Hand-over note from the customer visit

The customer supplies builders of wall-spraying robots and wants a self-propelled putty mixer to sell beside each robot. It turns powder and water into putty fit to spray, and one operator walks it from room to room. They expect 200 a year.

What it has to do:
- Batch: 100 litres, 170 kg, mixed within six minutes. Stirring torque 310 N m.
- Delivery: 2 to 8 litres a minute of putty of about 1 Pa s. No grain over 0.5 mm may leave. Lumps are to be broken down, not thrown away.
- Everything that holds putty under pressure: 6 bar.
- It fills the robot's tub, which stands in front of the cart. The tub's rim is 350 mm above the floor and its wall is 40 mm thick.
- Supply: 400 V three-phase, 16 A five-pole site plug, at most 4500 W of installed power. IP23.
- It drives with the lead unplugged, laden, at 0.8 m/s, and climbs 8 % ramps. The operator steers by hand; what he holds must stand 300 N sideways.
- Size: 1050 mm long and 1600 mm high with everything shut. It must drive straight through a 700 mm door. Empty mass is at most 350 kg, for site hoists.
- Putty sets. The cart must drain and be washed out even when site power has failed.
- Bags are emptied in while it stirs, so openings must meet ISO 13857, and opening it up must stop it.

Sites are dusty and wet, 5 to 40 °C, and the floors are rough.

Robot builders will pay about €14,000, so our works cost should stay near €9,000.

We are an ordinary machinery builder. We have machining, welding, sheet work, tube work, printing and painting in house. Foundries, forges, moulders, rubber firms, heat treaters, board makers and drive suppliers are within reach.

# The design

**What 170 kg of putty asks of a cart**

I allow 260 kg for the empty cart, so 430 kg laden, or 4.2 kN. On an 8 % ramp that pulls back with 340 N, and rolling at 3 % adds 130 N. Nobody pushes 470 N up a ramp, so the cart needs a real drive. At 1.7 kg a litre the full batch stands about 400 mm deep in a 590 mm drum.

**Drum on top, drive underneath**

The agitator's gearmotor is 458 mm long. Above a drum whose rim is at 1383 mm it would end at 1841 mm, over the 1600 limit. With the drum set down on the deck, pump and mill would stand behind it. In a row, 590 + 124 + 160, plus 250 for spout and handle, is 1124 mm, over 1050. Side by side, the pump with its pipe bend and the mill take 673 mm, which leaves no room for a frame in a 700 mm door. Either way the gearbox hangs where bags are emptied.

So the drum sits on a cabinet whose top is at 826 mm. Reducer and motor hang inside and end 65 mm above the deck. Pump, mill and filter stand around them, fed from above. The price is a high rim.

**No seal under the putty**

A seal in the drum's floor would work under 400 mm of abrasive putty, and a leak would run into the reducer. Instead, a standpipe rises from the floor to 1244 mm, 14 above the 100-litre mark. The shaft comes up inside it, and its seal sits on top under a spun cone.

A separate column, an 88.9 x 3 tube, holds the upper bearing. If an inner arm meets the peak torque of 465 N m at 172 mm, level with the bearing, the bearing sees 2.7 kN. Over 398 mm that bends the column to 64 MPa.

**Stirring without dead corners**

The motor gives 14.7 N m at 1430 rpm. Through 23:1 at about 92 % that is 310 N m at 62 rpm. The shaft is plain 35 mm ground bar. Counting only the 30 mm left beside its keyways, it sees 58 MPa in torsion. Its keys press at 128 MPa, and at 193 in a peak.

Four arms of 40 x 3 tube hang from the hub. Alone, an inner arm caught at its foot by the full peak would reach about 350 MPa, too much for 304. Four ties therefore close the arms to a cage, whose stress is still to be worked out. The same catch bends the shaft most just under the paddle hub: 2.7 kN x 409 mm is 1.1 kN m, or 262 MPa before torsion, the keyway and the journal's pin hole are counted. Its section and temper have to be settled on that before release. Rubber blades scrape wall and floor on slots that take up wear. Turning freely at 62 rpm, the surface would climb 92 mm at the wall. The shell stands 150 above the mark, and two baffles slow the swirl.

**Pressing putty through a gap of 0.37 mm**

The batch's own weight gives the mill only 0.1 bar. I estimate that the mill needs 2.6 to 3 bar at 9.7 litres a minute and 1 Pa s, still to be tested. So a progressing cavity pump feeds it: 69 ml a turn at 14 to 140 rpm is 1 to 9.7 litres a minute. Moving putty at 4 bar takes 4.4 N m; most of the 44 N m available is for friction in the stator.

Flat grinding discs would change their gap by the full travel of the setting thread, 0.0625 mm a tick. A cone from 66 to 43 mm over 26 changes it by only 0.025. Without grooves, 1 Pa s in the gap would drag with about 3.1 N m; the 1.1 kW motor gives 3.6. The feed pushes the rotor down with 1.4 kN at 4 bar. A double-row bearing takes that, so the motor's bearings don't.

The control board slows the pump to stay under 4 bar, a pressure contact cuts its torque at 4.8, and a relief valve opens at 5.2. At 6 bar the filter bowl's 3 mm floor, taken as a loosely held disc, sees 1.24 x 0.6 x (42.5 / 3)² = 149 MPa. A slotted strainer in the drum floor guards the pump, and a 40-mesh basket after the mill catches the rest.

**Moving it**

Two hub motors would need two controllers and two brakes. One bought transaxle with a differential needs one of each, which suits the cost aim. It gives 40 N m a wheel; the ramp needs 26. At 87 rpm, 220 mm wheels run at 1.0 m/s. The spring brake holds up to 60 N m a wheel. A 24 V 40 Ah battery under the deck feeds it, and braked castors carry the rear.

The handle is 25 x 3 tube in S355. With 150 N on each post as a plain cantilever, the net section at the upper bolt reaches about 210 MPa.

**Mild steel outside, stainless inside**

An all-stainless cart would be easier to wash, but it would cost more. Deck, frame and panels are powder-coated mild steel; 304 is kept for the drum and the putty's way, and 420 for shafts and hardened parts. At 200 a year I pay for no moulds or press tools. Sheet is laser cut, folded or punched, frames are sawn tube, and round parts are turned. Only flat rubber and foam get steel-rule dies. Motors, reducers, valves, pump rotor and stator, wheels and switchgear are bought.

**Cables and hoses**

Switchgear sits in a box with filtered ventilation behind the door, and its cables leave through glands. The throttle's cable runs down inside a handle post. Two rubber hoses, drum to pump and pump to mill, take up the tolerances between three separately mounted groups.

**Building, washing, draining**

Pump, valve and mill go onto the open deck. The cabinet frame follows with the agitator drive already in it, then shaft, column, drum and paddles. Pipes, switchgear, panels, handle and lid come last.

For washing, the far panel comes off by six thumb screws, and the filter bowl drops out with its dirt. The outlet valve has a hand lever, the pump a drain cock, and the relief valve a pull knob that drains the pipe to the mill. All three work without power.

**Check against the brief**

- Length: met, 953 mm with the castors trailing to the rear.
- Height: met, 1406 mm.
- Door: met, 631 mm driving straight. In a tight turn a castor's pedal stands out up to 95 mm beyond the deck.
- Empty mass: 260 kg estimated, to be weighed.
- Batch: met. The drum holds 103 litres to the upper mark, less about 3 for the arms, with 150 mm of wall above. Six minutes: to be tested.
- Stirring torque: not shown yet. 14.7 x 23 x 0.92 is 311 against 310 N m, and the 92 % is my guess. The reducer's maker has to confirm it, or the ratio must rise.
- Delivery: the pump covers 2 to 8 litres a minute; flow through the mill is to be tested. At its finest gap I expect only about 2.5, and stiff putty may overload the mill motor there. The test must find the finest gap that passes 8 without overload, and the ring's stop has to move to it.
- Grain and lumps: 40 mesh leaves openings of about 0.43 mm. That, and how well the arms and the mill break lumps, is to be tested.
- 6 bar: to be proved by a pressure test.
- Tub: met. The spout ends 47 mm above the rim, with about 70 mm for the wall.
- Power: met, 4.41 kW of nameplate ratings with fan, 24 V supply and charger. Actual draw at full load is higher; the three motors take 9.2 of the 16 A.
- IP23 and 5 to 40 °C: to be tested.
- Rough floors: open. The transaxle clears the ground by 44 mm; laden runs on site must show whether it has to sit higher.
- Speed and ramp: met by calculation, 1.0 m/s and 40 N m against 26. Driving unplugged: met.
- Handle: met, 210 against 355 MPa.
- Draining and washing without power: met for the drum, the suction hose and the filter bowl. The pipe and hose to the mill drain at the relief valve to a few millimetres, but have to be opened to be washed. Draining is missed for the pump's stator, the mill and the lowest 14 mm of the pump's tube, below its drain cock: what stands in them stays until they are opened or flushed. To flush them without power, the fan end of the pump motor's shaft has a 6 mm hexagon socket for a cordless drill with an angle head. At 600 rpm the drill turns the pump at 60, and 60 x 69 ml is about 4 litres of wash water a minute. The rail is 75 mm above the motor, so the head must be lower than that, and the drill may need the motor's full 5.1 N m. Whether it overcomes the stator's friction and clears a standing mill is to be tested.
- Openings: met, the slots are 8 mm wide, which need 20 mm, and the arms are 80 mm below. Slots of 10 mm would need exactly those 80, without margin; powder falls through the narrower ones more slowly. Stopping when opened: met at the lid, whose switch stops the agitator, and at the far panel. That panel comes off by hand, and pump and mill would run on behind it, so it has a safety switch in series with the lid's. Stopping time is to be tested.
- Works cost: not costed; it has to be priced against the €9,000 before release. Coated mild steel, the single transaxle and the lack of moulds serve it.

The worst compromise is the rim: lifting bags to 1.38 m is hard work, and sites will want a step. Each cart therefore needs a bought non-slip platform 400 mm high, with a tread halfway and rated for 150 kg, which would leave the rim 983 mm above the feet. It isn't in the model yet and must be added to the parts. It would stand loose beside the cart, and is one more thing to carry.

Washing pump and mill with the drill still has to be proved. That too holds up the release, because the brief insists on washing without power.

design.py (build123d, millimetres) builds the pieces and their assembly, and ends with product, the parts list, where each made piece names the folder of its shop programs. Its other words: bodies: what moves as one, the first standing still; joins: how the copies of a body hold; joints: a tree, each at 0 in the pose drawn; after: joints that move first; holds_by: the pair that keeps a setting, or hand, or load; stops: copies that meet at the end of a range; couples: gears, screws, belts and cables; rolls: how it runs on the floor; cables: drawn only; order: each copy with the way it comes from, and how far; show: about six seconds of the product at work; comes_out: pulls right out; along: threaded on before the wire is fixed; in_place: wound, tied or threaded where it sits; carries: the load of its use; yearly: how many are made in a year; spec: the ratings, loads, sizes and flows of such a product; turn: leaves its place by turning; drives: what moves each axis; tools: tool points with their payload; unit: two parts of one bought reducer or screw. Part 1 of 6:

FILE: design.py
"""Self-propelled putty mixer for a wall spraying robot: drum, agitator, cone mill, pump and two filters on a driven cart."""

import math

from build123d import *


CUT = Mode.SUBTRACT
RIGHT, LEFT, FAR, NEAR, UP, DOWN = (1, 0, 0), (-1, 0, 0), (0, 1, 0), (0, -1, 0), (0, 0, 1), (0, 0, -1)
SIDES = (-1, 1)
PITCH = {3: 0.5, 4: 0.7, 5: 0.8, 6: 1, 8: 1.25, 10: 1.5, 12: 1.75}  # ISO coarse threads
TAP_DRILL = {3: 2.5, 4: 3.3, 5: 4.2, 6: 5, 8: 6.8, 10: 8.5, 12: 10.2}
POST_THREAD, CAP_THREAD, SHAFT_THREAD, SUMP_THREAD, PUMP_THREAD, RING_THREAD = (23, 18), (15, 11), (35, 28), (9, 7), (26, 21), (19, 15)  # drilled and tapped depths
CLEAR = {3: 3.4, 4: 4.5, 5: 5.5, 6: 6.6, 8: 9, 10: 11, 12: 13.5}
COUNTERSINK = {3: (6.72, 6.9), 6: (13.44, 13.6)}  # ISO 10642 head, and its seat
CLINCH_NUT = {3: (4.2, 6.3, 1.5), 4: (5.4, 7.9, 2), 6: (8.7, 11, 4)}  # hole, body, height
WELD_NUT = {6: (8, 11, 5), 8: (10.5, 14, 6.5), 10: (12.5, 17, 8)}  # DIN 929 hole, across flats, height
RIVET_NUT_HOLE, RIVET_NUT_HEAD, RIVET_NUT_THREAD = 9, 1.5, (-3.7, -10.2)  # M6, as set
EDGE_BREAK = 0.3  # on sheets too large for the tumbler, cut edges that a hand meets are brushed or filed to this before welding and coating

# Circlip DIN 471, 30 x 1.5
EXTERNAL_CIRCLIP_T = 1.5  # ring thickness
EXTERNAL_CIRCLIP_LUG = 5  # height of the lugs, across the ring
EXTERNAL_CIRCLIP_B = 3.5  # ring's width opposite the gap
EXTERNAL_CIRCLIP_HOLE = 2  # plier holes
EXTERNAL_CIRCLIP_WIDE = 4  # width of a lug, along the ring
EXTERNAL_CIRCLIP_GROOVE = 28.6  # groove diameter
EXTERNAL_CIRCLIP_GAP = 4.2  # gap between the lugs, fitted
CIRCLIP_SLOT = 1.6  # groove width

# Deck
FRONT_X, REAR_X, LEDGE_X, HALF_W = -330, 330, 415, 305
TUBE, TUBE_WALL, TUBE_R = 40, 2, 3
DECK_UNDER, DECK_TUBE_H, PLATE_T = 255, 30, 4
DECK_Z = DECK_UNDER + DECK_TUBE_H + PLATE_T
INNER_X, INNER_Y = REAR_X - TUBE, HALF_W - TUBE
CROSS_TUBES = (-140, 215, 310)
DRAINS, DRAIN_D, DRAIN_WALL = [(-82, -90), (-82, 190)], 25, 2  # spouts that lead spills past battery and axle

# Drive axle
AXLE_X, TYRE_D, TYRE_W, TRACK = -225, 220, 70, 536
AXLE_Z = TYRE_D / 2
BRACKET_Y, BRACKET_Z, BRACKET_T = 160, 168, 4
BRACKET_BASE, BRACKET_SLOPES = (80, 60), (58, 77)
AXLE_SCREWS = [(-24, 0), (24, 0)]
HUB_Y, HUB_L, HUB_D, HUB_FLANGE, HUB_FACE, HUB_BORE, WHEEL_PCD, WEB_T, END_WASHER_T = 243, 50, 40, 84, 22, 20, 62, 6, 4
HUB_CAP_LAP, HUB_CAP_H, HUB_CAP_WALL = 14, 10, 1.5

# Castors
CASTOR_X, CASTOR_D, CASTOR_W, CASTOR_H, TRAIL = 363, 200, 45, 235, 45
CASTOR_PLATE, CASTOR_HOLES, CASTOR_T = (100, 115), (71, 84), 5
CASTOR_Y = HALF_W - CASTOR_PLATE[1] / 2
PAD_T = DECK_UNDER - CASTOR_H

# Boxes under the deck
BOX_FLOOR_Z, BOX_T, BOX_LIP = 118, 2, 24
BATTERY_X, BATTERY_BOX = 72.5, (235, 400)
BATTERY, STRAP_T, BATTERY_PAD = (210, 330, 105), 3, (300, 60, 14)
BATTERY_SCREWS = [(x, s * (BATTERY_BOX[1] / 2 + 14)) for x in (-80, 80) for s in SIDES]
STRAP_SCREWS = [(0, s * (BATTERY[1] / 2 + 19)) for s in SIDES]
CONTROLLER_X, CONTROLLER_BOX = 305, (152, 140)
CONTROLLER_BOX_SCREWS = [(s * (CONTROLLER_BOX[0] / 2 + 14), y) for s in SIDES for y in (-45, 45)]
CONTROLLER_SCREWS = [(0, -45), (0, 45)]
TRACTION_Y, TRACTION_Z, GROMMET_HOLE, GLAND_HOLE = 35, 235, 20, 20.3  # way of the battery and motor cables
CHARGE_HOLE, TILLER_HOLE, STOP_HOLE = (160, -150), (352, 42), (270, -18)
BATTERY_SWITCH_Z, SWITCH_SHAFT_HOLE = 208, 12  # on the controller box's rear wall
LINE_CONTACTOR_Z, LINE_CONTACTOR, LINE_CONTACTOR_SCREWS = 200, (40, 50, 34), [(0, s * 14) for s in SIDES]  # on its front wall

# Handle
HANDLE_X, HANDLE_Y, HANDLE_Z, HANDLE_D, HANDLE_WALL, HANDLE_R = 365, 280, 1100, 25, 3, 60
HANDLE_BOLTS, BRACE_Z, BRACE_D, BRACE_WALL = (31, 61), 822, 16, 1.5
HANDLE_CABLE_D, HANDLE_CABLE_Y, HANDLE_CABLE_Z, HANDLE_PLUG_IN, HANDLE_PLUG_L = 12, 105, 420, 6, 90
CHEEK_T, CHEEK_FRONT, CHEEK_H, CHEEK_HEEL = 3, 345, 89, 36
CHEEK_GAP, HANDLE_LEAD_IN = HANDLE_D + 1, 1.5  # room for four coats, the tube's tolerance and weld pull; the bolts draw the cheeks shut
BAR_X, BAR_Z, BAR_D, BAR_WALL, BAR_HALF, GRIP_L, BAR_LUG_Y, BAR_LUG_T = 440, 1111, 22, 2, 196, 108, 52, 5  # a gloved hand passes between grip and handle

# Cabinet
TOP_Z, SILL_H = 826, 20
RAIL_TOP = TOP_Z - PLATE_T
OPEN_LOW, OPEN_HIGH = DECK_Z + SILL_H, RAIL_TOP - TUBE
OPEN_Z, OPEN_H = (OPEN_LOW + OPEN_HIGH) / 2, OPEN_HIGH - OPEN_LOW
PANEL_T, PANEL_SET, PANEL_GAP, PANEL_EDGE, PANEL_HOLE = 1.5, 2, 2, 16, 6
TAB_W, TAB_L, TAB_T, FOOT_TAB_T, FOOT_TAB_HOLE = 28, 26, 5, 5, 15
PANEL_SENSOR_Z, PANEL_SENSOR_IN = 740, 22  # the far panel's safety switch, on a tab that lies this far behind the panel
FOOT_TABS = [(-INNER_X, -200, 0), (-INNER_X, 65, 0), (INNER_X, -200, 180), (INNER_X, 20, 180), (-20, -INNER_Y, 90), (-20, INNER_Y, 270)]
LOUVRE, LOUVRE_PITCH, LOUVRE_GRID, LOUVRE_TOP = (45, 12, 5), (65.5, 28.5), (7, 15), 754
LOUVRES_AT_OUTLET = range(4, 8)
FAR_LOUVRE_GRID, LOUVRES_AT_COCK, COCK_HOLE = (8, 15), [(2, 13), (2, 14)], 50
VENT_Y, VENT_Z, VENT_SIZE, VENT_DEEP, VENT_SCREWS = -8, 580, 200, 60, 170  # the fan that blows through the motors' room and out of the louvres
VENT_R, VENT_SLOT, VENT_PITCH, VENT_RIBS = 96, 8, 11, 64  # its grille, ISO 13857
OUTLET_Y, OUTLET_Z, OUTLET_X, OUTLET_END, OUTLET_HOLE = 200, 590, -422, 397, 52
MAINS_Y, INLET_Z, ISOLATOR_Z, STOP_Z, INLET_SCREWS, ISOLATOR_SCREWS, EARTH_Y = -170, 430, 590, 720, 60, 48, -110
MAINS_TAB_Y = -130  # tabs on sill and rail, beside the inlet and the emergency stop

# Control box and door
CONTROL_RIGHT, CONTROL_BACK, CONTROL_T, DOOR_T = 140, -135, 1.5, 2
CONTROL_W, CONTROL_H = CONTROL_RIGHT + INNER_X, OPEN_H - PANEL_GAP
CONTROL_X, CONTROL_Z = CONTROL_RIGHT - CONTROL_W / 2, OPEN_LOW + CONTROL_H / 2
FACE_Y = PANEL_SET - HALF_W
CONTROL_DEEP = CONTROL_BACK - FACE_Y - DOOR_T
DOOR_W, DOOR_H, DOOR_DEEP, DOOR_GAP, DOOR_SWING = 395, 440, 14, 2, 120
RECESS_X, RECESS_Z, RECESS_W, RECESS_H, RECESS_DEEP = -117, 604, 216, 173, 20
BUTTON_PITCH, BUTTON_ROWS, BUTTON_HOLE = 50, (53, -10, -60), 22.3
KNOB_AT, *BUTTONS = [((k - 1.5) * BUTTON_PITCH, z) for z in BUTTON_ROWS for k in range(4)]
KNOB_SCREWS = [(0, s * 16) for s in SIDES]
HINGE_X, HINGE_Y, HINGE_SPAN = CONTROL_X - DOOR_W / 2 - DOOR_GAP, FACE_Y - 4, 313
HINGE_FIXED, HINGE_MOVING, HINGE_SCREWS = -8.5, 13, 30
LATCH_X, LATCH_Z, LATCH_W, LATCH_H, LATCH_HOLE, LATCH_SCREWS = 68, 550, 25, 108, 18, 80
DOOR_FRAME_DEEP, DOOR_FRAME_LAP, DOOR_GASKET_T, DOOR_GASKET_W = 18, 7, 6, 10  # the door's rim sinks 2 into the foam
EARTH_LOOP, EARTH_LOOP_Z = (16, 46), 400  # the door's earth strap hangs in a loop, so that it is still slack at the hinges' stop
CONTROL_SCREW_Y = PANEL_EDGE - INNER_Y
CONTROL_FLOOR_SCREWS, CONTROL_WALL_SCREWS = (-220, 70), (380, 630)
GLANDS = [(y, z) for z in (500, 455, 410, 365, 545) for y in (-235, -190)] + [(-235, 590)]
FAN_Y, FAN_Z, FAN_SIZE, FAN_DEEP, FAN_SCREWS, AIR_FILTER_T, AIR_MAT = -215, 700, 80, 25, 71.5, 10, (66, 8)
GEAR_X, GEAR_Z, GEAR_W, GEAR_H, GEAR_T, GEAR_OFF, GEAR_STUDS = -82, 580, 370, 360, 2, 8, (346, 336)  # switchgear plate
GEAR_Y = CONTROL_BACK - CONTROL_T - GEAR_OFF - GEAR_T
DIN_X, DIN_ROWS, DIN_L, DIN_SCREWS = -45, (115, 0), 250, 220
INVERTER_AT, INVERTER, CHARGER_AT, CHARGER = (132, 60), (90, 190, 125), (70, -135), (150, 80, 50)
BOARD_AT, BOARD, BOARD_SCREWS, BOARD_OFF = (-88, -118), (140, 90, 1.6), (130, 80), 10
BOARD_PLUGS = {"supply": (-52, 34), "coils": (-22, 34), "pump": (9, 34), "inverter": (44, 34), "door": (-40, -34), "process": (8, -36), "safety": (46, -34)}

# Drum and lid
DRUM_X, DRUM_D, DRUM_T, MAT_T, FLOOR_T, RIM_Z = 25, 590, 2, 4, 3, 1383
DRUM_Z = TOP_Z + MAT_T
FLOOR_Z = DRUM_Z + FLOOR_T
HOOP_D, HOOPS, LUG_Z, LUG_T, LUG_W, FRONT_LUG, REAR_LUG = 10, (982, 1313), 1303, 5, 130, 347, 385
LEVEL_MARKS, MARK_L, GAUGE_ANGLE, SEAM_ANGLE = (1089, 1230), 22, 229, 70
STUD_PCD, STUD_ANGLES = 500, (-45, 0, 45, 105, 155, 200)  # clear of the rails and the control box
LID_D, LID_T, SKIRT_H = 600, 2, 18
LID_Z = RIM_Z + LID_T
LID_GASKET_W, LID_GASKET_T, DRUM_TOP = 6, 4, RIM_Z - 3  # the shell's edge sinks 1 into the foam
HOOK_ANGLES, HOOK_R, HOOK, LID_TURN = (0, 105, 255), 285, (56, 30, 4), 6  # bayonet: the lid lifts only after this turn, by which its switch has long opened
LID_PIN_D, LID_PIN_L, LID_PIN_DROP, HOOK_RAMP = 6, 14, 15, 2  # each pin is welded in a hole of the shell, behind the skirt
FLAP_X, FLAP_R, FLAP_SWING = -130, 280, 170
PORT_X, PORT = 202, (106, 210)
GRATE_SLOT, GRATE_PITCH, GRATE_T = 8, 12, 3  # ISO 13857 asks for 20 behind them; the arms are 80 below
PULL_L, PULL_W, PULL_OVER = 56, 40, 10  # flap pull
BOW_H, BOW_TOP, BOW_FOOT, BOW_END, BOW_W = 21, 36, 58, 76, 25
HOLDER_Z, HOLDER_D, HOLDER_STUDS, DIP_R, DIP_END, DIP_D, DIP_IN = 1366, 42, [(-13.5, 8), (13.5, 8)], 317, 1138, 5, 14
SENSOR_ANGLE, SENSOR_Z, SENSOR_R, SENSOR_CABLE_R, MAGNET_D, MAGNET_H = 45, 1374, 322, 330, 16, 8
DRUM_EARTH, EARTH_HOLE = (190, -70), 46

# Agitator
DRIVE_T, DRIVE_W, DRIVE_L, PILOT_D, REDUCER_PCD = 10, 204, 240, 100, 170
REDUCER_Z, REDUCER_H, REDUCER_DISC, MOTOR_TURN = RAIL_TOP - DRIVE_T, 146, 85, -120
BEARING_BORE, BEARING_D, BEARING_W = 40, 80, 18  # 6208
TOP_BEARING_Z, BEARING_FLOAT = 1218, 1  # the reducer's output carries and locates the shaft; this bearing steadies it, and slides in its seat
SLEEVE_D, SLEEVE_WALL, SLEEVE_LOW, SLEEVE_TOP = 88.9, 3, 845, 1196
FOOT_D, FOOT_T, FOOT_PCD, HEAD_D, HEAD_TOP, CAP_D, CAP_T, CAP_RIM_T, CAP_PCD = 150, 7, 130, 105, 1245, 122, 12, 6, 92.5
STANDPIPE_D, STANDPIPE_WALL, STANDPIPE_TOP, STANDPIPE_GASKET_T = 114.3, 2, 1244, 10  # the drum stands clear of the bearing column, and seals under its cap
DRUM_PILOT_D, DRUM_PILOT_H = 110, 7  # the column's foot centres the drum's floor on the shaft
BAFFLE_ANGLES, BAFFLE_R, BAFFLE_Z, BAFFLE_T = (45, 225), 122, (915, 1230), 3
SHAFT_D, SHAFT_SOCKET, JOURNAL_COLLAR, JOURNAL_LOW = 35, 73, 48, 1204  # the shaft is plain ground bar; a hardened journal, pinned and bonded on, gives it its shoulders
JOURNAL_PIN_D, JOURNAL_PIN_L, JOURNAL_PIN_Z = 6, 45, (JOURNAL_LOW + TOP_BEARING_Z) / 2  # sets the height of the paddles
PADDLE_Z, PADDLE_HUB_D, PADDLE_HUB_H, SHAFT_KEY = 1259, 80, 66, (10, 8, 56, 5)
ARM_D, ARM_WALL, ARM_Z, ARM_R, ARM_ROOT, ARM_END, ARM_CAP_T, OUTER_ARM, INNER_ARM = 40, 3, 1283, 70, 28, 850, 2, 250, 172
TIE_Z, TIE_W, TIE_T = 926, 20, 8
CARRIER_T, SCRAPER_T, STRIP_T, SCRAPER_SLEEVE_D, SCRAPER_SLEEVE_L = 6, 8, 3, 10, 7
SCRAPER_SET, SCRAPER_PRESS = (2, 5), 0.2  # each blade slides 2 in and 5 out on its slots, and is clamped with its edge pressed on the drum
WALL_EDGE = math.sqrt((DRUM_D / 2 - DRUM_T + SCRAPER_PRESS) ** 2 - (ARM_D / 2 + CARRIER_T + (SCRAPER_T + SCRAPER_SLEEVE_L) / 2) ** 2)
WALL_CARRIER, WALL_RUBBER, WALL_STRIP = (242, 279, 846, 1236), (248, WALL_EDGE, 840, 1236), (251, 279, 846, 1236)
FLOOR_CARRIER, FLOOR_RUBBER, FLOOR_STRIP = (66, 278, 845, 905), (60, 288, FLOOR_Z - SCRAPER_PRESS, 877), (66, 278, 845, 874)
WALL_SCREWS, FLOOR_SCREWS = [(267, z) for z in (876, 986, 1096, 1206)], [(r, 858) for r in (88, 144, 200, 256)]
BLADE_R, BLADE_W, BLADE_T, BLADE_Z = 185, 110, 4, (1010, 1150)
CONE_T, CONE = 1.5, [(6.5, 0), (45, 0), (110, -17)]

# Pipework, DIN 32676 DN32 and DN80: strainer, valve, hose, drain cock, pump, relief valve, pressure switch, hose, mill, filter, outlet
PIPE_D, PIPE_WALL, PIPE_R, FERRULE_D, FERRULE_L, GASKET_GAP = 35, 2, 55, 50.5, 21.5, 1.5
PIPE_BORE = PIPE_D - 2 * PIPE_WALL
BIG_NECK, BIG_FERRULE = 88.9, 106
BEAD_CIRCLE, BEAD_D = {FERRULE_D: 43.5, BIG_FERRULE: 97}, 3  # the groove for the gasket's bead
HOSE_D, HOSE_LAP, NIPPLE_L, HOSE_FERRULE_L, CLIP_W = 47, 32, 45, 60, 16
SUMP_X, SUMP_D, SUMP_LOW, VALVE_L = 70, 100, 792, 95
STRAINER_D, STRAINER_T, STRAINER_PCD, STRAINER_SLOT, STRAINER_PITCH = 92, 3, 80, 5, 8
RISER_TOP, SWITCH_SEAT, SWITCH_HOLE = 478, 32, 18
RELIEF_X, RELIEF_DIP, RELIEF_TURN, RELIEF_PORT, RELIEF_TAIL, RELIEF_LIFT = -208, 15, -45, 24, 40, 4  # at the line's lowest point
SPILL_D, SPILL_BORE, SPILL_R, SPILL_LAP, SPILL_REACH, SPILL_HOLE = 22, 16, 28, 20, 54, 25  # its hose, through the pump's foot and the deck
SPILL_X, SPILL_Y, SPILL_Z, SPILL_END = -82, 244, 319, 235
G1_D, G1_PITCH, G1_IN, DRAIN_NIPPLE_D = 33.249, 2.309, 14, 33.7  # ISO 228 G1
DRAIN_NIPPLE_ENDS, COCK_L, COCK_BORE, COCK_BALL = (22, 54), 74, 25, 35  # from the pump's axis

# Pump
PUMP_X, PUMP_Z, WORM_W, WORM_OFFSET, WORM_FLANGE = 161, 370, 88, 50, 100
PUMP_PCD, PUMP_FLANGE, PUMP_TUBE_D, PUMP_TUBE_WALL, PUMP_TUBE_ENDS = 85, 110, 60, 3, (30, 144)
LANTERN_T, PUMP_SEAL_Z, LANTERN_BORE, WEEP_D, WEEP_Z, PUMP_DRAIN = 14, 16, 48, 7, 8.5, 61
STATOR_D, STATOR_ENDS, ROTOR_D, ROTOR_THROW, ROTOR_PITCH, PUMP_PINS = 70, (156, 296), 32, 4.5, 60, (45, 131)
ROTOR_SWEEP = ROTOR_D + 4 * ROTOR_THROW  # its throw, on an orbit of the same size
PUMP_THROAT, ROTOR_END_ROOM = ROTOR_SWEEP + 4, 3
JOINT_D, JOINT_BORE, JOINT_HALF, JOINT_PIN, ROD_HEAD, ROD_D, ROD_STUB, ROD_LEAN = 34, 22.5, 12, 8, 22.2, 16, 11.2, 4  # ball heads; the rod works at a lean of 3 degrees
PUMP_FOOT_T, PUMP_FOOT_W, PUMP_FOOT_L, PUMP_FOOT_SCREWS = 4, 124, 36, [(-48, 26), (48, 26)]
PUMP_FRONT = STATOR_ENDS[1] + 8
PUMP_INLET, PUMP_STUB, PUMP_END = PUMP_X - SUMP_X, 22, PUMP_FRONT + PUMP_FOOT_T

# Cone mill
MILL_X, MILL_Y, MILL_Z, MILL_TURN = -170, 35, 556, 110
MILL_POSTS, MILL_POST_D, BUFFER_H = 136, 20, 20
ADAPTER_W, ADAPTER_T, ADAPTER_BORE, ADAPTER_RECESS, MILL_PCD = 160, 38, 84, 4, 100
THRUST_BORE, THRUST_D, THRUST_W, THRUST_Z, THRUST_SHOULDER = 30, 62, 23.8, 8, 54  # 3206: it takes the feed's thrust and holds the gap
RETAINER_D, RETAINER_PCD, RETAINER_Z, COLLAR_D, COLLAR_TOP = 78, 70, (34.5, 40), 42, 43
SPINDLE_ENDS, SPINDLE_SOCKET, SPINDLE_COLLAR, SPINDLE_VENT, MILL_JOURNAL, ROTOR_BORE = (3, 117), 43, 36, (7, 39), 25, 19
SLINGER_D, SLINGER_Z, LEAK_D, LEAK_Z, SERVICE_ANGLE = 54, (44, 48), 7, 43, -30
MILL_SEAL_D, QUENCH_SEAL_Z, QUENCH_D, GREASE_Z, MILL_SEAL_Z, SEAL_FACE_Z, ROTOR_LOW = 40, 49, 33, 59, 62, 69.5, 92.5  # EN 12756 seat for a 25 mm shaft
MILL_D, MILL_FLOOR, MILL_OUTLET, MILL_SEAT, MILL_RING_TOP, MILL_COVER_T, MILL_INLET = 116, 68, 84, 105, 131, 6, 152
MILL_THREAD, MILL_PITCH, MILL_THREAD_Z, ADJUSTER_D, ADJUSTER_Z, ADJUSTER_HOLES = 120, 1.5, 110, 138, (111, 123), 12
ADJUSTER_TICKS, TICK_RADII, TICK_DEEP, INDEX_DOT = 24, (64.5, 69.5), 0.4, (2, 0.5)  # from one tick to the next, the gap changes by 0.025
MILL_SPOT, MILL_RING_D, RING_FLANGE_D, RING_FLANGE_TOP, RING_PILOT = 50, 80, 128, 133, 60
MILL_CONE, MILL_GAP, MILL_STOP, MILL_NOSE_Z = (66, 43), 0.4, 0.4, 118  # 0.37 square to the cone; 0.4 lower the ring lands on the housing, with 0.2 left
MILL_TOP = ADJUSTER_Z[1] - MILL_STOP
MILL_TEETH, TOOTH_BALL, TOOTH_DEEP, TOOTH_LAND, TOOTH_START = 24, 5, 2.2, 0.8, 7.5  # the grooves feed a short land at the wide end, so everything passes the gap

# Fine filter, carried by the mill's spout and the outlet's grommet
FILTER_REACH = (OUTLET_Y - MILL_Y) / math.sin(math.radians(MILL_TURN))
FILTER_X = MILL_X + FILTER_REACH * math.cos(math.radians(MILL_TURN))
FILTER_D, FILTER_BORE, FILTER_SEAT_D, FILTER_SPOT, FILTER_Z, FILTER_SEAT, FILTER_SHOULDER, FILTER_ROOF, FILTER_TOP = 90, 80, 70, 39, 546, 609, 621.5, 660, 665
BOWL_L, BOWL_WALL, BOWL_FLOOR_T, BASKET_D, BASKET_L, BASKET_O_RING = 54, 2, 3, 66, 150, 145.5

# IEC 60072 motors: flange, flange thickness, bolt circle, bolt hole, spigot, spigot height, neck, shaft, shaft length, key, end thread, body, length, terminal box reach and width
IEC_100_B5 = dict(flange=250, thick=13, circle=215, hole=15, spigot=180, rise=4, neck=180, shaft=28, out=60, key=8, tap=10, body=196, long=312, reach=150, box=105)
IEC_80_B14 = dict(flange=120, thick=12, circle=100, hole=6, spigot=80, rise=3, neck=120, shaft=19, out=40, key=6, tap=6, body=156, long=237, reach=124, box=98)
PUMP_INVERTER, INVERTER_BASE, INVERTER_BASE_SCREWS, INVERTER_FLOOR = (120, 170, 60), 86, 80, 10  # the pump's inverter sits on its motor, in place of the terminal box
HAND_KEY, HAND_KEY_DEEP, HAND_HOLE = 6, 12, 8  # hexagon socket in the pump motor's shaft, and the hole in its cowl: a cordless drill turns the pump when power has failed


def at(x, y, z, up=UP, along=None):
    """A place whose z axis points along up."""
    return Plane((x, y, z), x_dir=along or (FAR if abs(up[0]) > 0.9 else RIGHT), z_dir=up).location


def polar(r, angle):
    return r * math.cos(math.radians(angle)), r * math.sin(math.radians(angle))


def circle_of(d, count, start=0):
    return [polar(d / 2, start + 360 * k / count) for k in range(count)]


def corners_of(a, b):
    return [(i * a / 2, j * b / 2) for i in SIDES for j in SIDES]


def block(x0, x1, y0, y1, z0, z1, mode=Mode.ADD):
    with Locations(((x0 + x1) / 2, (y0 + y1) / 2, (z0 + z1) / 2)):
        Box(abs(x1 - x0), abs(y1 - y0), abs(z1 - z0), mode=mode)


def barrel(d, z0, z1, mode=Mode.ADD):
    with Locations((0, 0, (z0 + z1) / 2)):
        Cylinder(d / 2, abs(z1 - z0), mode=mode)


def holes(d, places):
    """Round holes in the sketch that is being drawn."""
    with Locations(*places):
        Circle(d / 2, mode=CUT)


def break_edges(piece, *ways):
    """Breaks the edges of the piece's outermost face in each of these directions."""
    chamfer([edge for way in ways for edge in piece.faces().sort_by(Axis((0, 0, 0), way))[-1].edges()], EDGE_BREAK)


def half_section(*corners):
    """The half section of a round piece through (diameter, z) corners; a third number chamfers that corner."""
    spots, points = [Vector(c[0] / 2, c[1]) for c in corners], []
    for k, corner in enumerate(corners):
        here, neighbours = spots[k], (spots[k - 1], spots[(k + 1) % len(spots)])
        points += [here + (n - here).normalized() * corner[2] for n in neighbours] if len(corner) > 2 else [here]
    with BuildSketch(Plane.XZ) as section:
        with BuildLine():
            Polyline(*points, close=True)
        make_face()
    return section.sketch


def turn(*corners, mode=Mode.ADD):
    revolve(half_section(*corners), axis=Axis.Z, mode=mode)


def blind_hole(d, depth, tapped=0):
    """The room of a drilled hole that runs down from z = 0 and ends in the drill's point; with tapped, a thread that long."""
    drill = TAP_DRILL[d] if tapped else d
    thread = [(d, -tapped), (drill, -tapped)] if tapped else []
    with BuildPart() as room:
        turn((0, 0), (d, 0), *thread, (drill, -depth), (0, -depth - 0.3 * drill))
    return room.part


def bent(points, t, r):
    """The section of a strip t thick on the left of the line through points, with bends of inside radius r."""
    line = [Vector(*p) for p in points]
    ways = [(b - a).normalized() for a, b in zip(line, line[1:])]
    lefts = [Vector(-w.Y, w.X) for w in ways]
    other = [p + (a + b) * (t / (1 + a.dot(b))) for p, a, b in zip(line, [lefts[0], *lefts], [*lefts, lefts[-1]])]
    with BuildSketch() as strip:
        with BuildLine():
            Polyline(*line, *other[::-1], close=True)
        make_face()
        for k in range(1, len(line) - 1):
            inner, outer = (other[k], line[k]) if ways[k - 1].cross(ways[k]).Z > 0 else (line[k], other[k])
            fillet(strip.vertices().sort_by_distance(inner)[0], r)
            fillet(strip.vertices().sort_by_distance(outer)[0], r + t)
    return strip.sketch


def flange(width, t, r, angle, leg, root, tip, lip=0):
    """A bend that rises from the x axis toward +y, its leg root wide at the bend and tip wide at the end, and a lip turned outward."""
    with BuildPart() as side:
        with BuildSketch(Plane.XZ):
            Rectangle(width, t, align=(Align.CENTER, Align.MIN))
        revolve(axis=Axis((0, 0, r + t), RIGHT), revolution_arc=angle)
        slope = Pos(0, 0, r + t) * Rot(angle, 0, 0) * Pos(0, 0, -r - t)
        with BuildSketch(Plane(slope)):
            Polygon((-root / 2, 0), (root / 2, 0), (tip / 2, leg), (-tip / 2, leg), align=None)
        extrude(amount=t)
        if lip:
            add(slope * Pos(0, leg, t) * Rot(0, 180, 0) * flange(tip, t, r, angle, lip - r - 2 * t, tip, tip))
    return side.part


def tray(a, b, height, t, slopes=(90, 90), lips=(0, 0)):
    """A folded tray, a x b at its floor, open toward +z, bend radius t; slopes and lips of the walls at the x and the y ends."""
    turns = [math.radians(s) for s in slopes]
    inside = [size - 2 * t * math.tan(w / 2) for size, w in zip((a, b), turns)]
    flat = [size - 2 * t * math.tan(w / 2) for size, w in zip(inside, turns)]
    with BuildPart() as folded:
        block(-flat[0] / 2, flat[0] / 2, -flat[1] / 2, flat[1] / 2, 0, t)
        for k in (0, 1):
            low, high = t * (1 - math.cos(turns[k])), height - t - (2 * t if lips[k] else 0)
            root, tip = (inside[1 - k] + 2 * h / math.tan(turns[1 - k]) - 0.4 for h in (low, high))
            wall = flange(flat[1 - k], t, t, slopes[k], (high - low) / math.sin(turns[k]), root, tip, lips[k] and lips[k] + t)
            with Locations(*[Rot(0, 0, 90 * k + way) * Pos(0, flat[k] / 2) for way in (-90, 90)]):
                add(wall)
    return folded.part


def box_tube(height, length, mitred=False):
    """Frame tube along x; mitred ends fall away toward +y."""
    with BuildPart() as tube:
        with BuildSketch(Plane.YZ):
            RectangleRounded(TUBE, height, TUBE_R)
            RectangleRounded(TUBE - 2 * TUBE_WALL, height - 2 * TUBE_WALL, TUBE_R - TUBE_WALL, mode=CUT)
        extrude(amount=length / 2, both=True)
        if mitred:
            for s in SIDES:
                split(bisect_by=Plane((s * (length - TUBE) / 2, 0, 0), z_dir=(-s, -1, 0)))
    return tube.part


def bent_tube(points, d, wall, r):
    with BuildPart() as tube:
        with BuildLine() as path:
            FilletPolyline(*points, radius=r)
        with BuildSketch(Plane(points[0], z_dir=Vector(points[1]) - Vector(points[0]))):
            Circle(d / 2)
            if wall:
                Circle(d / 2 - wall, mode=CUT)
        sweep(path=path.wire())
    return tube.part


def keyway(key, shaft_d, z):
    """Cuts a closed DIN 6885 keyway into the +x side of a shaft along z."""
    width, _, length, deep = key
    with BuildSketch(Plane.YZ.offset(shaft_d / 2 - deep)) as slot:
        with Locations((0, z)):
            SlotOverall(length, width, rotation=90)
    extrude(slot.sketch, amount=deep, mode=CUT)


def keyway_top(key, shaft_d):
    """From the axis to the floor of the hub's keyway."""
    return shaft_d / 2 + key[1] - key[3] + 0.3


def key_place(key, shaft_d, z):
    return at(shaft_d / 2 - key[3], 0, z, RIGHT, UP)


def ferrule_corners(face, way, neck=PIPE_D, rim=FERRULE_D):
    """A DIN 32676 clamp flange from its neck to its face; way points from the face into the piece."""
    return [(neck, face + way * (2.85 + (rim - neck) / 2 * math.tan(math.radians(20)))), (rim, face + way * 2.85), (rim, face)]


def bead_groove(face, rim=FERRULE_D):
    """Cuts the ring groove into a DIN 32676 flange's face."""
    with Locations((0, 0, face)):
        Torus(BEAD_CIRCLE[rim] / 2, BEAD_D / 2, mode=CUT)


# Deck and running gear

DECK_L, DECK_MID = LEDGE_X - FRONT_X, (LEDGE_X + FRONT_X) / 2
WHEEL_KEY, PUMP_KEY, MILL_KEY = (6, 6, 32, 3.5), (8, 7, 50, 4), (6, 6, 18, 3.5)  # DIN 6885 width, height, length, depth in the shaft
PUMP = at(PUMP_X, OUTLET_Y, PUMP_Z, LEFT, NEAR)
PUMP_FEET = [at(PUMP_X - PUMP_FRONT, OUTLET_Y, DECK_Z) * Rot(0, 0, 90), at(PUMP_X + WORM_W, OUTLET_Y, DECK_Z) * Rot(0, 0, -90)]
FOOT_TAB_PLACES = [Location((x, y, DECK_Z), (0, 0, a)) for x, y, a in FOOT_TABS]
CABINET_BOLTS = [tuple((p * Pos(FOOT_TAB_HOLE, 0)).position)[:2] for p in FOOT_TAB_PLACES]
PUMP_BOLTS = [tuple((p * Pos(x, y)).position)[:2] for p in PUMP_FEET for x, y in PUMP_FOOT_SCREWS]
BUFFERS = [(MILL_X + x, MILL_Y + y) for x, y in corners_of(MILL_POSTS, MILL_POSTS)]
BATTERY_BOLTS = [(BATTERY_X + x, y) for x, y in BATTERY_SCREWS]
CONTROLLER_BOLTS = [(CONTROLLER_X + x, y) for x, y in CONTROLLER_BOX_SCREWS]
DECK_M8 = CABINET_BOLTS + PUMP_BOLTS + BUFFERS
TUBE_BOLTS = sorted({y for _, y in CONTROLLER_BOX_SCREWS})


def make_deck_side():
    return box_tube(DECK_TUBE_H, DECK_L, mitred=True)


def make_deck_front():
    return box_tube(DECK_TUBE_H, 2 * HALF_W, mitred=True)


def with_nut_holes(blank):
    with BuildPart() as tube:
        add(blank)
        with Locations(*[(x, 0) for x in TUBE_BOLTS]):
            barrel(RIVET_NUT_HOLE, -DECK_TUBE_H / 2, 0, CUT)
    return tube.part


def make_deck_rear():
    return with_nut_holes(make_deck_front())


def make_deck_cross_tube():
    return box_tube(DECK_TUBE_H, 2 * INNER_Y)


def make_deck_box_tube():
    return with_nut_holes(make_deck_cross_tube())


def make_deck_plate():
    with BuildPart() as plate:
        with BuildSketch():
            with Locations((DECK_MID, 0)):
                RectangleRounded(DECK_L, 2 * HALF_W, 2)
            holes(SPILL_HOLE, [(SPILL_X, SPILL_Y)])
        extrude(amount=PLATE_T)
        break_edges(plate, UP, DOWN)
        for d, places in ((WELD_NUT[8][0], DECK_M8), (WELD_NUT[6][0], BATTERY_BOLTS), (GLAND_HOLE, [CHARGE_HOLE, TILLER_HOLE, STOP_HOLE]), (DRAIN_D - 2 * DRAIN_WALL, DRAINS)):
            with Locations(*places):
                Hole(d / 2)
    return plate.part


def make_deck_spout():
    with BuildPart() as spout:
        barrel(DRAIN_D, 0, DECK_TUBE_H)
        Hole(DRAIN_D / 2 - DRAIN_WALL)
    return spout.part


def make_axle_bracket():
    with BuildPart() as bracket:
        add(tray(*BRACKET_BASE, DECK_UNDER - BRACKET_Z, BRACKET_T, BRACKET_SLOPES))
        with Locations(*AXLE_SCREWS):
            barrel(WELD_NUT[10][0], 0, BRACKET_T, CUT)
    return bracket.part


def make_castor_pad():
    with BuildPart() as pad:
        with BuildSketch():
            Rectangle(*CASTOR_PLATE)
            holes(10, corners_of(*CASTOR_HOLES))
        extrude(amount=PAD_T)
    return pad.part


def make_wheel_hub():
    with BuildPart() as hub:
        turn((HUB_BORE, 0, 0.5), (HUB_D, 0, 0.5), (HUB_D, HUB_FACE - 10), (HUB_FLANGE, HUB_FACE - 10, 0.5), (HUB_FLANGE, HUB_FACE, 0.5), (HUB_D - 0.1, HUB_FACE), (HUB_D - 0.1, HUB_L, 1), (HUB_BORE, HUB_L, 0.5))
        block(0, keyway_top(WHEEL_KEY, HUB_BORE), -WHEEL_KEY[0] / 2, WHEEL_KEY[0] / 2, 0, HUB_L, CUT)
        with Locations(*circle_of(WHEEL_PCD, 4, 45)):
            Hole(4)
    return hub.part


def make_battery_box(brushed=True):
    height = DECK_Z - PLATE_T - BOX_FLOOR_Z
    with BuildPart() as box:
        add(tray(*BATTERY_BOX, height, BOX_T, lips=(0, BOX_LIP)))
        with Locations(*BATTERY_SCREWS):
            barrel(CLEAR[6], height - BOX_T, height, CUT)
        with Locations(*STRAP_SCREWS):
            barrel(CLEAR[6], 0, BOX_T, CUT)
        with Locations(*[at(i * BATTERY_BOX[0] / 2, j * TRACTION_Y, TRACTION_Z - BOX_FLOOR_Z, RIGHT) for i, j in ((-1, 1), (1, 1), (1, -1))]):
            Cylinder(GROMMET_HOLE / 2, 4 * BOX_T, mode=CUT)
        if brushed:
            chamfer(box.edges().filter_by(Axis.Z).filter_by(lambda e: e.length > height / 2), EDGE_BREAK)  # the walls' ends, at the open corners
    return box.part


def make_battery_strap():
    half, high, end = BATTERY[1] / 2 + 3, BATTERY[2], STRAP_SCREWS[1][1] + 9
    with BuildPart() as strap:
        extrude(Plane.YZ * bent([(-end, 0), (-half, 0), (-half, high), (half, high), (half, 0), (end, 0)], STRAP_T, STRAP_T), amount=20, both=True)
        with Locations(*STRAP_SCREWS):
            Hole(CLINCH_NUT[6][0] / 2)
    return strap.part


CONTROLLER_PLACE = at(CONTROLLER_X, 0, BOX_FLOOR_Z)
BATTERY_SWITCH = at(CONTROLLER_X + CONTROLLER_BOX[0] / 2, 0, BATTERY_SWITCH_Z, RIGHT)
LINE_CONTACTOR_PLACE = at(CONTROLLER_X - CONTROLLER_BOX[0] / 2 + BOX_T, 0, LINE_CONTACTOR_Z, RIGHT)
SWITCH_SCREWS = corners_of(ISOLATOR_SCREWS, ISOLATOR_SCREWS)


def make_controller_box():
    height, into = DECK_UNDER - RIVET_NUT_HEAD - BOX_FLOOR_Z, CONTROLLER_PLACE.inverse()
    with BuildPart() as box:
        add(tray(*CONTROLLER_BOX, height, BOX_T, lips=(BOX_LIP, 0)))
        with Locations(*CONTROLLER_BOX_SCREWS):
            barrel(CLEAR[6], height - BOX_T, height, CUT)
        with Locations(*CONTROLLER_SCREWS):
            barrel(CLEAR[5], 0, BOX_T, CUT)
        with Locations(*[at(-CONTROLLER_BOX[0] / 2, s * TRACTION_Y, TRACTION_Z - BOX_FLOOR_Z, RIGHT) for s in SIDES]):
            Cylinder(GROMMET_HOLE / 2, 4 * BOX_T, mode=CUT)
        for wall, d, places in ((BATTERY_SWITCH, SWITCH_SHAFT_HOLE, [(0, 0)]), (BATTERY_SWITCH, CLEAR[4], SWITCH_SCREWS), (LINE_CONTACTOR_PLACE, CLEAR[4], LINE_CONTACTOR_SCREWS)):
            with Locations(*[into * wall * Pos(x, y) for x, y in places]):
                Cylinder(d / 2, 4 * BOX_T, mode=CUT)
    return box.part


# Handle

HANDLE_H = HANDLE_Z - DECK_Z
HANDLE_PATH = [(0, -HANDLE_Y, 0), (0, -HANDLE_Y, HANDLE_H), (0, HANDLE_Y, HANDLE_H), (0, HANDLE_Y, 0)]
BRACE_HALF = HANDLE_Y - HANDLE_D / 2 + 2


def make_handle_cheek():
    front, heel = CHEEK_FRONT - HANDLE_X, LEDGE_X - HANDLE_X - 2
    with BuildPart() as cheek:
        with BuildSketch() as outline:
            Polygon((front, 0), (heel, 0), (heel, CHEEK_HEEL), (8, CHEEK_H), (front, CHEEK_H), align=None)
            fillet(outline.vertices().filter_by(lambda v: v.Y > 1), 8)
            holes(CLEAR[8], [(0, z) for z in HANDLE_BOLTS])
        extrude(amount=CHEEK_T)
    return cheek.part


def make_handle():
    with BuildPart() as handle:
        add(bent_tube(HANDLE_PATH, HANDLE_D, HANDLE_WALL, HANDLE_R))
        chamfer(handle.edges().group_by(Axis.Z)[0].sort_by(SortBy.LENGTH)[-2:], HANDLE_LEAD_IN)
        with Locations(*[at(0, 0, z, FAR) for z in HANDLE_BOLTS]):
            Cylinder(CLEAR[8] / 2, 3 * HANDLE_Y, mode=CUT)
        with Locations(at(0, HANDLE_Y, HANDLE_CABLE_Z - DECK_Z, NEAR), at(0, HANDLE_CABLE_Y, HANDLE_H, DOWN)):
            barrel(HANDLE_CABLE_D, 0, HANDLE_D, CUT)
    return handle.part


def make_handle_plug():
    d = HANDLE_D - 2 * HANDLE_WALL - 0.3
    with BuildPart() as plug:  # keeps the bolts from crushing the tube
        turn((0, HANDLE_PLUG_IN), (d, HANDLE_PLUG_IN, 0.5), (d, HANDLE_PLUG_L, 1), (0, HANDLE_PLUG_L))
        with Locations(*[at(0, 0, z, FAR) for z in HANDLE_BOLTS]):
            Cylinder(CLEAR[8] / 2, HANDLE_D, mode=CUT)
    return plug.part


def make_handle_brace():
    with BuildPart() as brace:
        barrel(BRACE_D, -BRACE_HALF, BRACE_HALF)
        Hole(BRACE_D / 2 - BRACE_WALL)
        with Locations(*[at(0, 0, s * HANDLE_Y, FAR) for s in SIDES]):
            Cylinder(HANDLE_D / 2, HANDLE_D, mode=CUT)  # coped to the posts
    return brace.part


def make_handlebar():
    with BuildPart() as bar:
        barrel(BAR_D, -BAR_HALF, BAR_HALF)
        Hole(BAR_D / 2 - BAR_WALL)
    return bar.part


def make_handlebar_lug():
    reach = math.hypot(BAR_X - HANDLE_X, BAR_Z - HANDLE_Z)
    with BuildPart() as lug:
        with BuildSketch() as outline:
            Circle(BAR_D / 2 + 5.5)
            Rectangle(reach - 9, 20, align=(Align.MAX, Align.CENTER))
            fillet(outline.vertices().filter_by(lambda v: -BAR_D < v.X < 0 and abs(v.Y) > 1), 4)
            holes(BAR_D + 0.3, [(0, 0)])
            holes(HANDLE_D + 0.2, [(-reach, 0)])
        extrude(amount=BAR_LUG_T / 2, both=True)
    return lug.part


# Cabinet

DRUM_STUDS = [polar(STUD_PCD / 2, angle) for angle in STUD_ANGLES]
REDUCER_SCREWS = circle_of(REDUCER_PCD, 6, MOTOR_TURN + 30)
FOOT_SCREWS = circle_of(FOOT_PCD, 8)
SUMP_AT = (SUMP_X - DRUM_X, OUTLET_Y)
SENSOR_HOLE = polar(SENSOR_CABLE_R, SENSOR_ANGLE)
NARROW_W = INNER_X - CONTROL_RIGHT
FRONT_FACE, REAR_FACE = at(FRONT_X + PANEL_SET + PANEL_T, 0, OPEN_Z, LEFT, NEAR), at(REAR_X - PANEL_SET - PANEL_T, 0, OPEN_Z, RIGHT, FAR)
FAR_FACE, NARROW_FACE = at(0, HALF_W - PANEL_SET - PANEL_T, OPEN_Z, FAR, LEFT), at(INNER_X - NARROW_W / 2, FACE_Y + PANEL_T, OPEN_Z, NEAR, RIGHT)
PANEL_ROW = OPEN_H / 2 - PANEL_EDGE
END_SCREWS = [(x, y, 90 if y < 0 else 270) for x, y in corners_of(2 * (INNER_Y - PANEL_EDGE), 2 * PANEL_ROW)]  # place, and the way its tab points
REAR_SCREWS = [*END_SCREWS, *[(MAINS_TAB_Y, s * PANEL_ROW, 90 if s < 0 else 270) for s in SIDES], *[(PANEL_EDGE - INNER_Y, s * PANEL_ROW / 3, 0) for s in SIDES]]  # closer where plug and hand press
FAR_SCREWS = [(x, s * PANEL_ROW, 90 if s < 0 else 270) for x in (PANEL_EDGE - INNER_X, 0, INNER_X - PANEL_EDGE) for s in SIDES]
NARROW_SCREWS = [*[(s * (NARROW_W / 2 - PANEL_EDGE), PANEL_ROW, 270) for s in SIDES], (0, -PANEL_ROW, 90), (NARROW_W / 2 - PANEL_EDGE, 14 - PANEL_ROW, 180)]
PANEL_SCREWS = [face * Location((x, y, 0), (0, 0, a)) for face, screws in ((FRONT_FACE, END_SCREWS), (REAR_FACE, REAR_SCREWS), (NARROW_FACE, NARROW_SCREWS)) for x, y, a in screws]
THUMB_SCREWS = [FAR_FACE * Location((x, y, 0), (0, 0, a)) for x, y, a in FAR_SCREWS]
CONTROL_SCREWS = [*[at(x, CONTROL_SCREW_Y, OPEN_LOW, UP, FAR) for x in CONTROL_FLOOR_SCREWS], *[at(-INNER_X, CONTROL_SCREW_Y, z, RIGHT, FAR) for z in CONTROL_WALL_SCREWS]]


def louvre_places(columns, rows):
    return {(i, j): ((i - (columns - 1) / 2) * LOUVRE_PITCH[0], LOUVRE_TOP - OPEN_Z - j * LOUVRE_PITCH[1]) for i in range(columns) for j in range(rows)}


FRONT_LOUVRES = [p for (i, j), p in louvre_places(*LOUVRE_GRID).items() if i or j not in LOUVRES_AT_OUTLET]
FAR_LOUVRES = [p for k, p in louvre_places(*FAR_LOUVRE_GRID).items() if k not in LOUVRES_AT_COCK]
COCK_IN_PANEL = (PUMP_DRAIN - PUMP_X, PUMP_Z - OPEN_Z)
VENT_AT = (VENT_Y, VENT_Z - OPEN_Z)
VENT_HOLES = [(VENT_AT[0] + x, VENT_AT[1] + y) for x, y in corners_of(VENT_SCREWS, VENT_SCREWS)]
OUTLET_IN_PANEL = (-OUTLET_Y, OUTLET_Z - OPEN_Z)


def make_post():
    return box_tube(TUBE, RAIL_TOP - DECK_Z)


def make_long_sill():
    return box_tube(SILL_H, 2 * INNER_X)


def make_short_sill():
    return box_tube(SILL_H, 2 * INNER_Y)


def make_long_rail():
    return box_tube(TUBE, 2 * INNER_X)


def make_short_rail():
    return box_tube(TUBE, 2 * INNER_Y)


def make_top_plate():
    with BuildPart() as plate:
        with BuildSketch():
            with Locations((-DRUM_X, 0)):
                RectangleRounded(REAR_X - FRONT_X, 2 * HALF_W, TUBE_R)
            holes(REDUCER_PCD + 26, [(0, 0)])
            holes(SUMP_D + 3, [SUMP_AT])
            holes(EARTH_HOLE, [DRUM_EARTH])
            holes(10, DRUM_STUDS)
            holes(GROMMET_HOLE, [SENSOR_HOLE])
        extrude(amount=PLATE_T)
        break_edges(plate, UP, DOWN)
    return plate.part


def make_drive_plate():
    with BuildPart() as plate:
        with BuildSketch():
            Rectangle(DRIVE_W, DRIVE_L)
            holes(PILOT_D, [(0, 0)])
            holes(CLEAR[10], REDUCER_SCREWS)
            holes(6, FOOT_SCREWS)
        extrude(amount=DRIVE_T)
        chamfer(plate.edges().filter_by(GeomType.CIRCLE).filter_by(lambda e: e.radius > 40).sort_by(Axis.Z)[-1], 0.5)
    return plate.part


def panel_tab(hole):
    with BuildPart() as tab:
        with BuildSketch() as outline:
            with Locations((TAB_L / 2 - PANEL_EDGE, 0)):
                Rectangle(TAB_L, TAB_W - 6)
            fillet(outline.vertices().group_by(Axis.X)[-1], 5)
            holes(hole, [(0, 0)])
        extrude(amount=-TAB_T)
    return tab.part


def make_panel_tab():
    return panel_tab(5)


def make_sensor_tab():
    return panel_tab(12.3)


def make_foot_tab():
    with BuildPart() as tab:
        with BuildSketch() as outline:
            Rectangle(TAB_W, 40, align=(Align.MIN, Align.CENTER))
            fillet(outline.vertices().group_by(Axis.X)[-1], 8)
            holes(CLEAR[8] + 1, [(FOOT_TAB_HOLE, 0)])
        extrude(amount=FOOT_TAB_T)
    return tab.part

def panel(opening, screws, cutouts=(), louvres=(), windows=None):
    """A flat panel for an opening of that width, outer face up; its rim, its windows and the louvres' lips have broken edges."""
    l, w, h = LOUVRE
    with BuildPart() as hood:
        with BuildSketch(Plane.YZ):
            Polygon((-w / 2, 0), (w / 2, 0), (-w / 2, h), align=None)
        extrude(amount=l / 2, both=True)
        for s in SIDES:
            split(bisect_by=Plane((s * l / 2, 0, 0), z_dir=(-s, 0, -1)))
    with BuildPart() as skin:
        add(hood.part)
        chamfer(skin.faces().sort_by(Axis.Y)[0].edges().sort_by(Axis.Z)[1:], EDGE_BREAK)
    with BuildPart() as sheet:
        with BuildSketch():
            Rectangle(opening - 2 * PANEL_GAP, OPEN_H - 2 * PANEL_GAP)
            if windows:
                add(windows, mode=CUT)
        extrude(amount=PANEL_T)
        break_edges(sheet, UP, DOWN)
        for d, places in ((PANEL_HOLE, [s[:2] for s in screws]), *cutouts):
            with Locations(*places):
                Hole(d / 2)
        if louvres:
            with Locations(*[(x, y, PANEL_T) for x, y in louvres]):
                add(skin.part)
            with Locations(*louvres):
                add(hood.part, mode=CUT)
    return sheet.part


def make_front_panel():
    return panel(2 * INNER_Y, END_SCREWS, [(OUTLET_HOLE, [OUTLET_IN_PANEL])], FRONT_LOUVRES)


def make_far_panel():
    with BuildSketch(Pos(*COCK_IN_PANEL)) as window:
        Circle(COCK_HOLE / 2)
    return panel(2 * INNER_X, FAR_SCREWS, louvres=FAR_LOUVRES, windows=window.sketch)  # comes off by hand, to drain, empty the filter and set the mill


def make_narrow_panel():
    return panel(NARROW_W, NARROW_SCREWS)


INLET_AT, ISOLATOR_AT, STOP_AT = [(MAINS_Y, z - OPEN_Z) for z in (INLET_Z, ISOLATOR_Z, STOP_Z)]
INLET_HOLES = [(INLET_AT[0] + x, INLET_AT[1] + y) for x, y in corners_of(INLET_SCREWS, INLET_SCREWS)]
ISOLATOR_HOLES = [(ISOLATOR_AT[0] + x, ISOLATOR_AT[1] + y) for x, y in SWITCH_SCREWS]


def make_rear_panel():
    with BuildSketch(Pos(*VENT_AT)) as grille:
        for k in range(-8, 9):
            reach, rib = round(math.sqrt(VENT_R**2 - (abs(k) * VENT_PITCH + VENT_SLOT / 2) ** 2)), (VENT_RIBS + VENT_PITCH - VENT_SLOT) / 2
            with Locations((0, k * VENT_PITCH)):
                SlotOverall(min(2 * reach, VENT_RIBS - VENT_PITCH + VENT_SLOT), VENT_SLOT)
                if reach > rib + VENT_SLOT:
                    with GridLocations(reach + rib, 0, 2, 1):
                        SlotOverall(reach - rib, VENT_SLOT)
    cutouts = [(58, [INLET_AT]), (SWITCH_SHAFT_HOLE, [ISOLATOR_AT]), (BUTTON_HOLE, [STOP_AT]), (CLEAR[4], INLET_HOLES + ISOLATOR_HOLES + VENT_HOLES)]
    return panel(2 * INNER_Y, REAR_SCREWS, cutouts, windows=grille.sketch)


# Control box and door; their z axis points out of the cabinet, except the door's, which points in

CONTROL = at(CONTROL_X, CONTROL_BACK, CONTROL_Z, NEAR, RIGHT)
DOOR = at(CONTROL_X, FACE_Y, CONTROL_Z, FAR, LEFT)
RECESS = at(RECESS_X, FACE_Y + RECESS_DEEP + DOOR_T, RECESS_Z, NEAR, RIGHT)
GEAR = at(GEAR_X, GEAR_Y, GEAR_Z, NEAR, RIGHT)
HINGES = [CONTROL_Z + s * HINGE_SPAN / 2 for s in SIDES]
HINGE_ROWS = [z + s * HINGE_SCREWS / 2 for z in HINGES for s in SIDES]
BEZEL_HOLES = [(HINGE_X + HINGE_FIXED - CONTROL_X, z - CONTROL_Z) for z in HINGE_ROWS]
DOOR_HOLES = [(CONTROL_X - HINGE_X - HINGE_MOVING, z - CONTROL_Z) for z in HINGE_ROWS]
GLAND_PLACES = [at(CONTROL_RIGHT, y, z, RIGHT) for y, z in GLANDS]
FAN = at(CONTROL_RIGHT - CONTROL_T, FAN_Y, FAN_Z, LEFT)
AIR_INLET, AIR_EXIT = at(CONTROL_RIGHT, FAN_Y, FAN_Z, RIGHT), at(CONTROL_T - INNER_X, FAN_Y, FAN_Z, RIGHT)
FAN_HOLES = corners_of(FAN_SCREWS, FAN_SCREWS)
DIN_HOLES = [(DIN_X + s * DIN_SCREWS / 2, y) for y in DIN_ROWS for s in SIDES]
INVERTER_HOLES = [(INVERTER_AT[0], INVERTER_AT[1] + s * (INVERTER[1] / 2 + 7)) for s in SIDES]
CHARGER_HOLES = [(CHARGER_AT[0] + s * (CHARGER[0] / 2 + 7), CHARGER_AT[1]) for s in SIDES]
GEAR_M4 = DIN_HOLES + INVERTER_HOLES + CHARGER_HOLES
BOARD_HOLES = [(BOARD_AT[0] + x, BOARD_AT[1] + y) for x, y in corners_of(*BOARD_SCREWS)]


def make_control_box():
    into = CONTROL.inverse()
    with BuildPart() as box:
        add(tray(CONTROL_W, CONTROL_H, CONTROL_DEEP, CONTROL_T))
        with Locations(*[into * p for p in CONTROL_SCREWS]):
            barrel(PANEL_HOLE, 0, CONTROL_T, CUT)
        with Locations(*[into * GEAR * Pos(x, y, -GEAR_T - GEAR_OFF) for x, y in corners_of(*GEAR_STUDS)]):
            barrel(6, -CONTROL_T, 0, CUT)
        with Locations(*[into * p for p in GLAND_PLACES]):
            barrel(GLAND_HOLE, -CONTROL_T, 0, CUT)
        for place in (AIR_INLET, AIR_EXIT):  # each behind a filter mat
            with BuildSketch(Plane(into * place)):
                with GridLocations(9, 0, 7, 1):
                    SlotOverall(56, 6, rotation=90)
            extrude(amount=-CONTROL_T, mode=CUT)
        for place, hole in ((AIR_INLET, CLEAR[4]), (AIR_EXIT, 4)):  # the fan's screws, and the exit filter's clinch studs
            with Locations(*[into * place * Pos(x, y) for x, y in FAN_HOLES]):
                barrel(hole, -CONTROL_T, 0, CUT)
    return box.part


def make_bezel():
    with BuildPart() as bezel:
        with BuildSketch():
            Rectangle(CONTROL_W, CONTROL_H)
            RectangleRounded(DOOR_W + 2 * DOOR_GAP, DOOR_H + 2 * DOOR_GAP, 1, mode=CUT)
        extrude(amount=DOOR_T)
        break_edges(bezel, UP)
        with Locations(*BEZEL_HOLES):
            Hole(CLINCH_NUT[4][0] / 2)
    return bezel.part


def make_door_frame():
    with BuildPart() as frame:  # carries the gasket, and the latch's cam catches behind it
        with BuildSketch():
            RectangleRounded(CONTROL_W - 2 * CONTROL_T - 0.2, CONTROL_H - 2 * CONTROL_T - 0.2, 1)
            RectangleRounded(DOOR_W - 2 * DOOR_FRAME_LAP, DOOR_H - 2 * DOOR_FRAME_LAP, 5, mode=CUT)
        extrude(amount=-DOOR_T)
    return frame.part
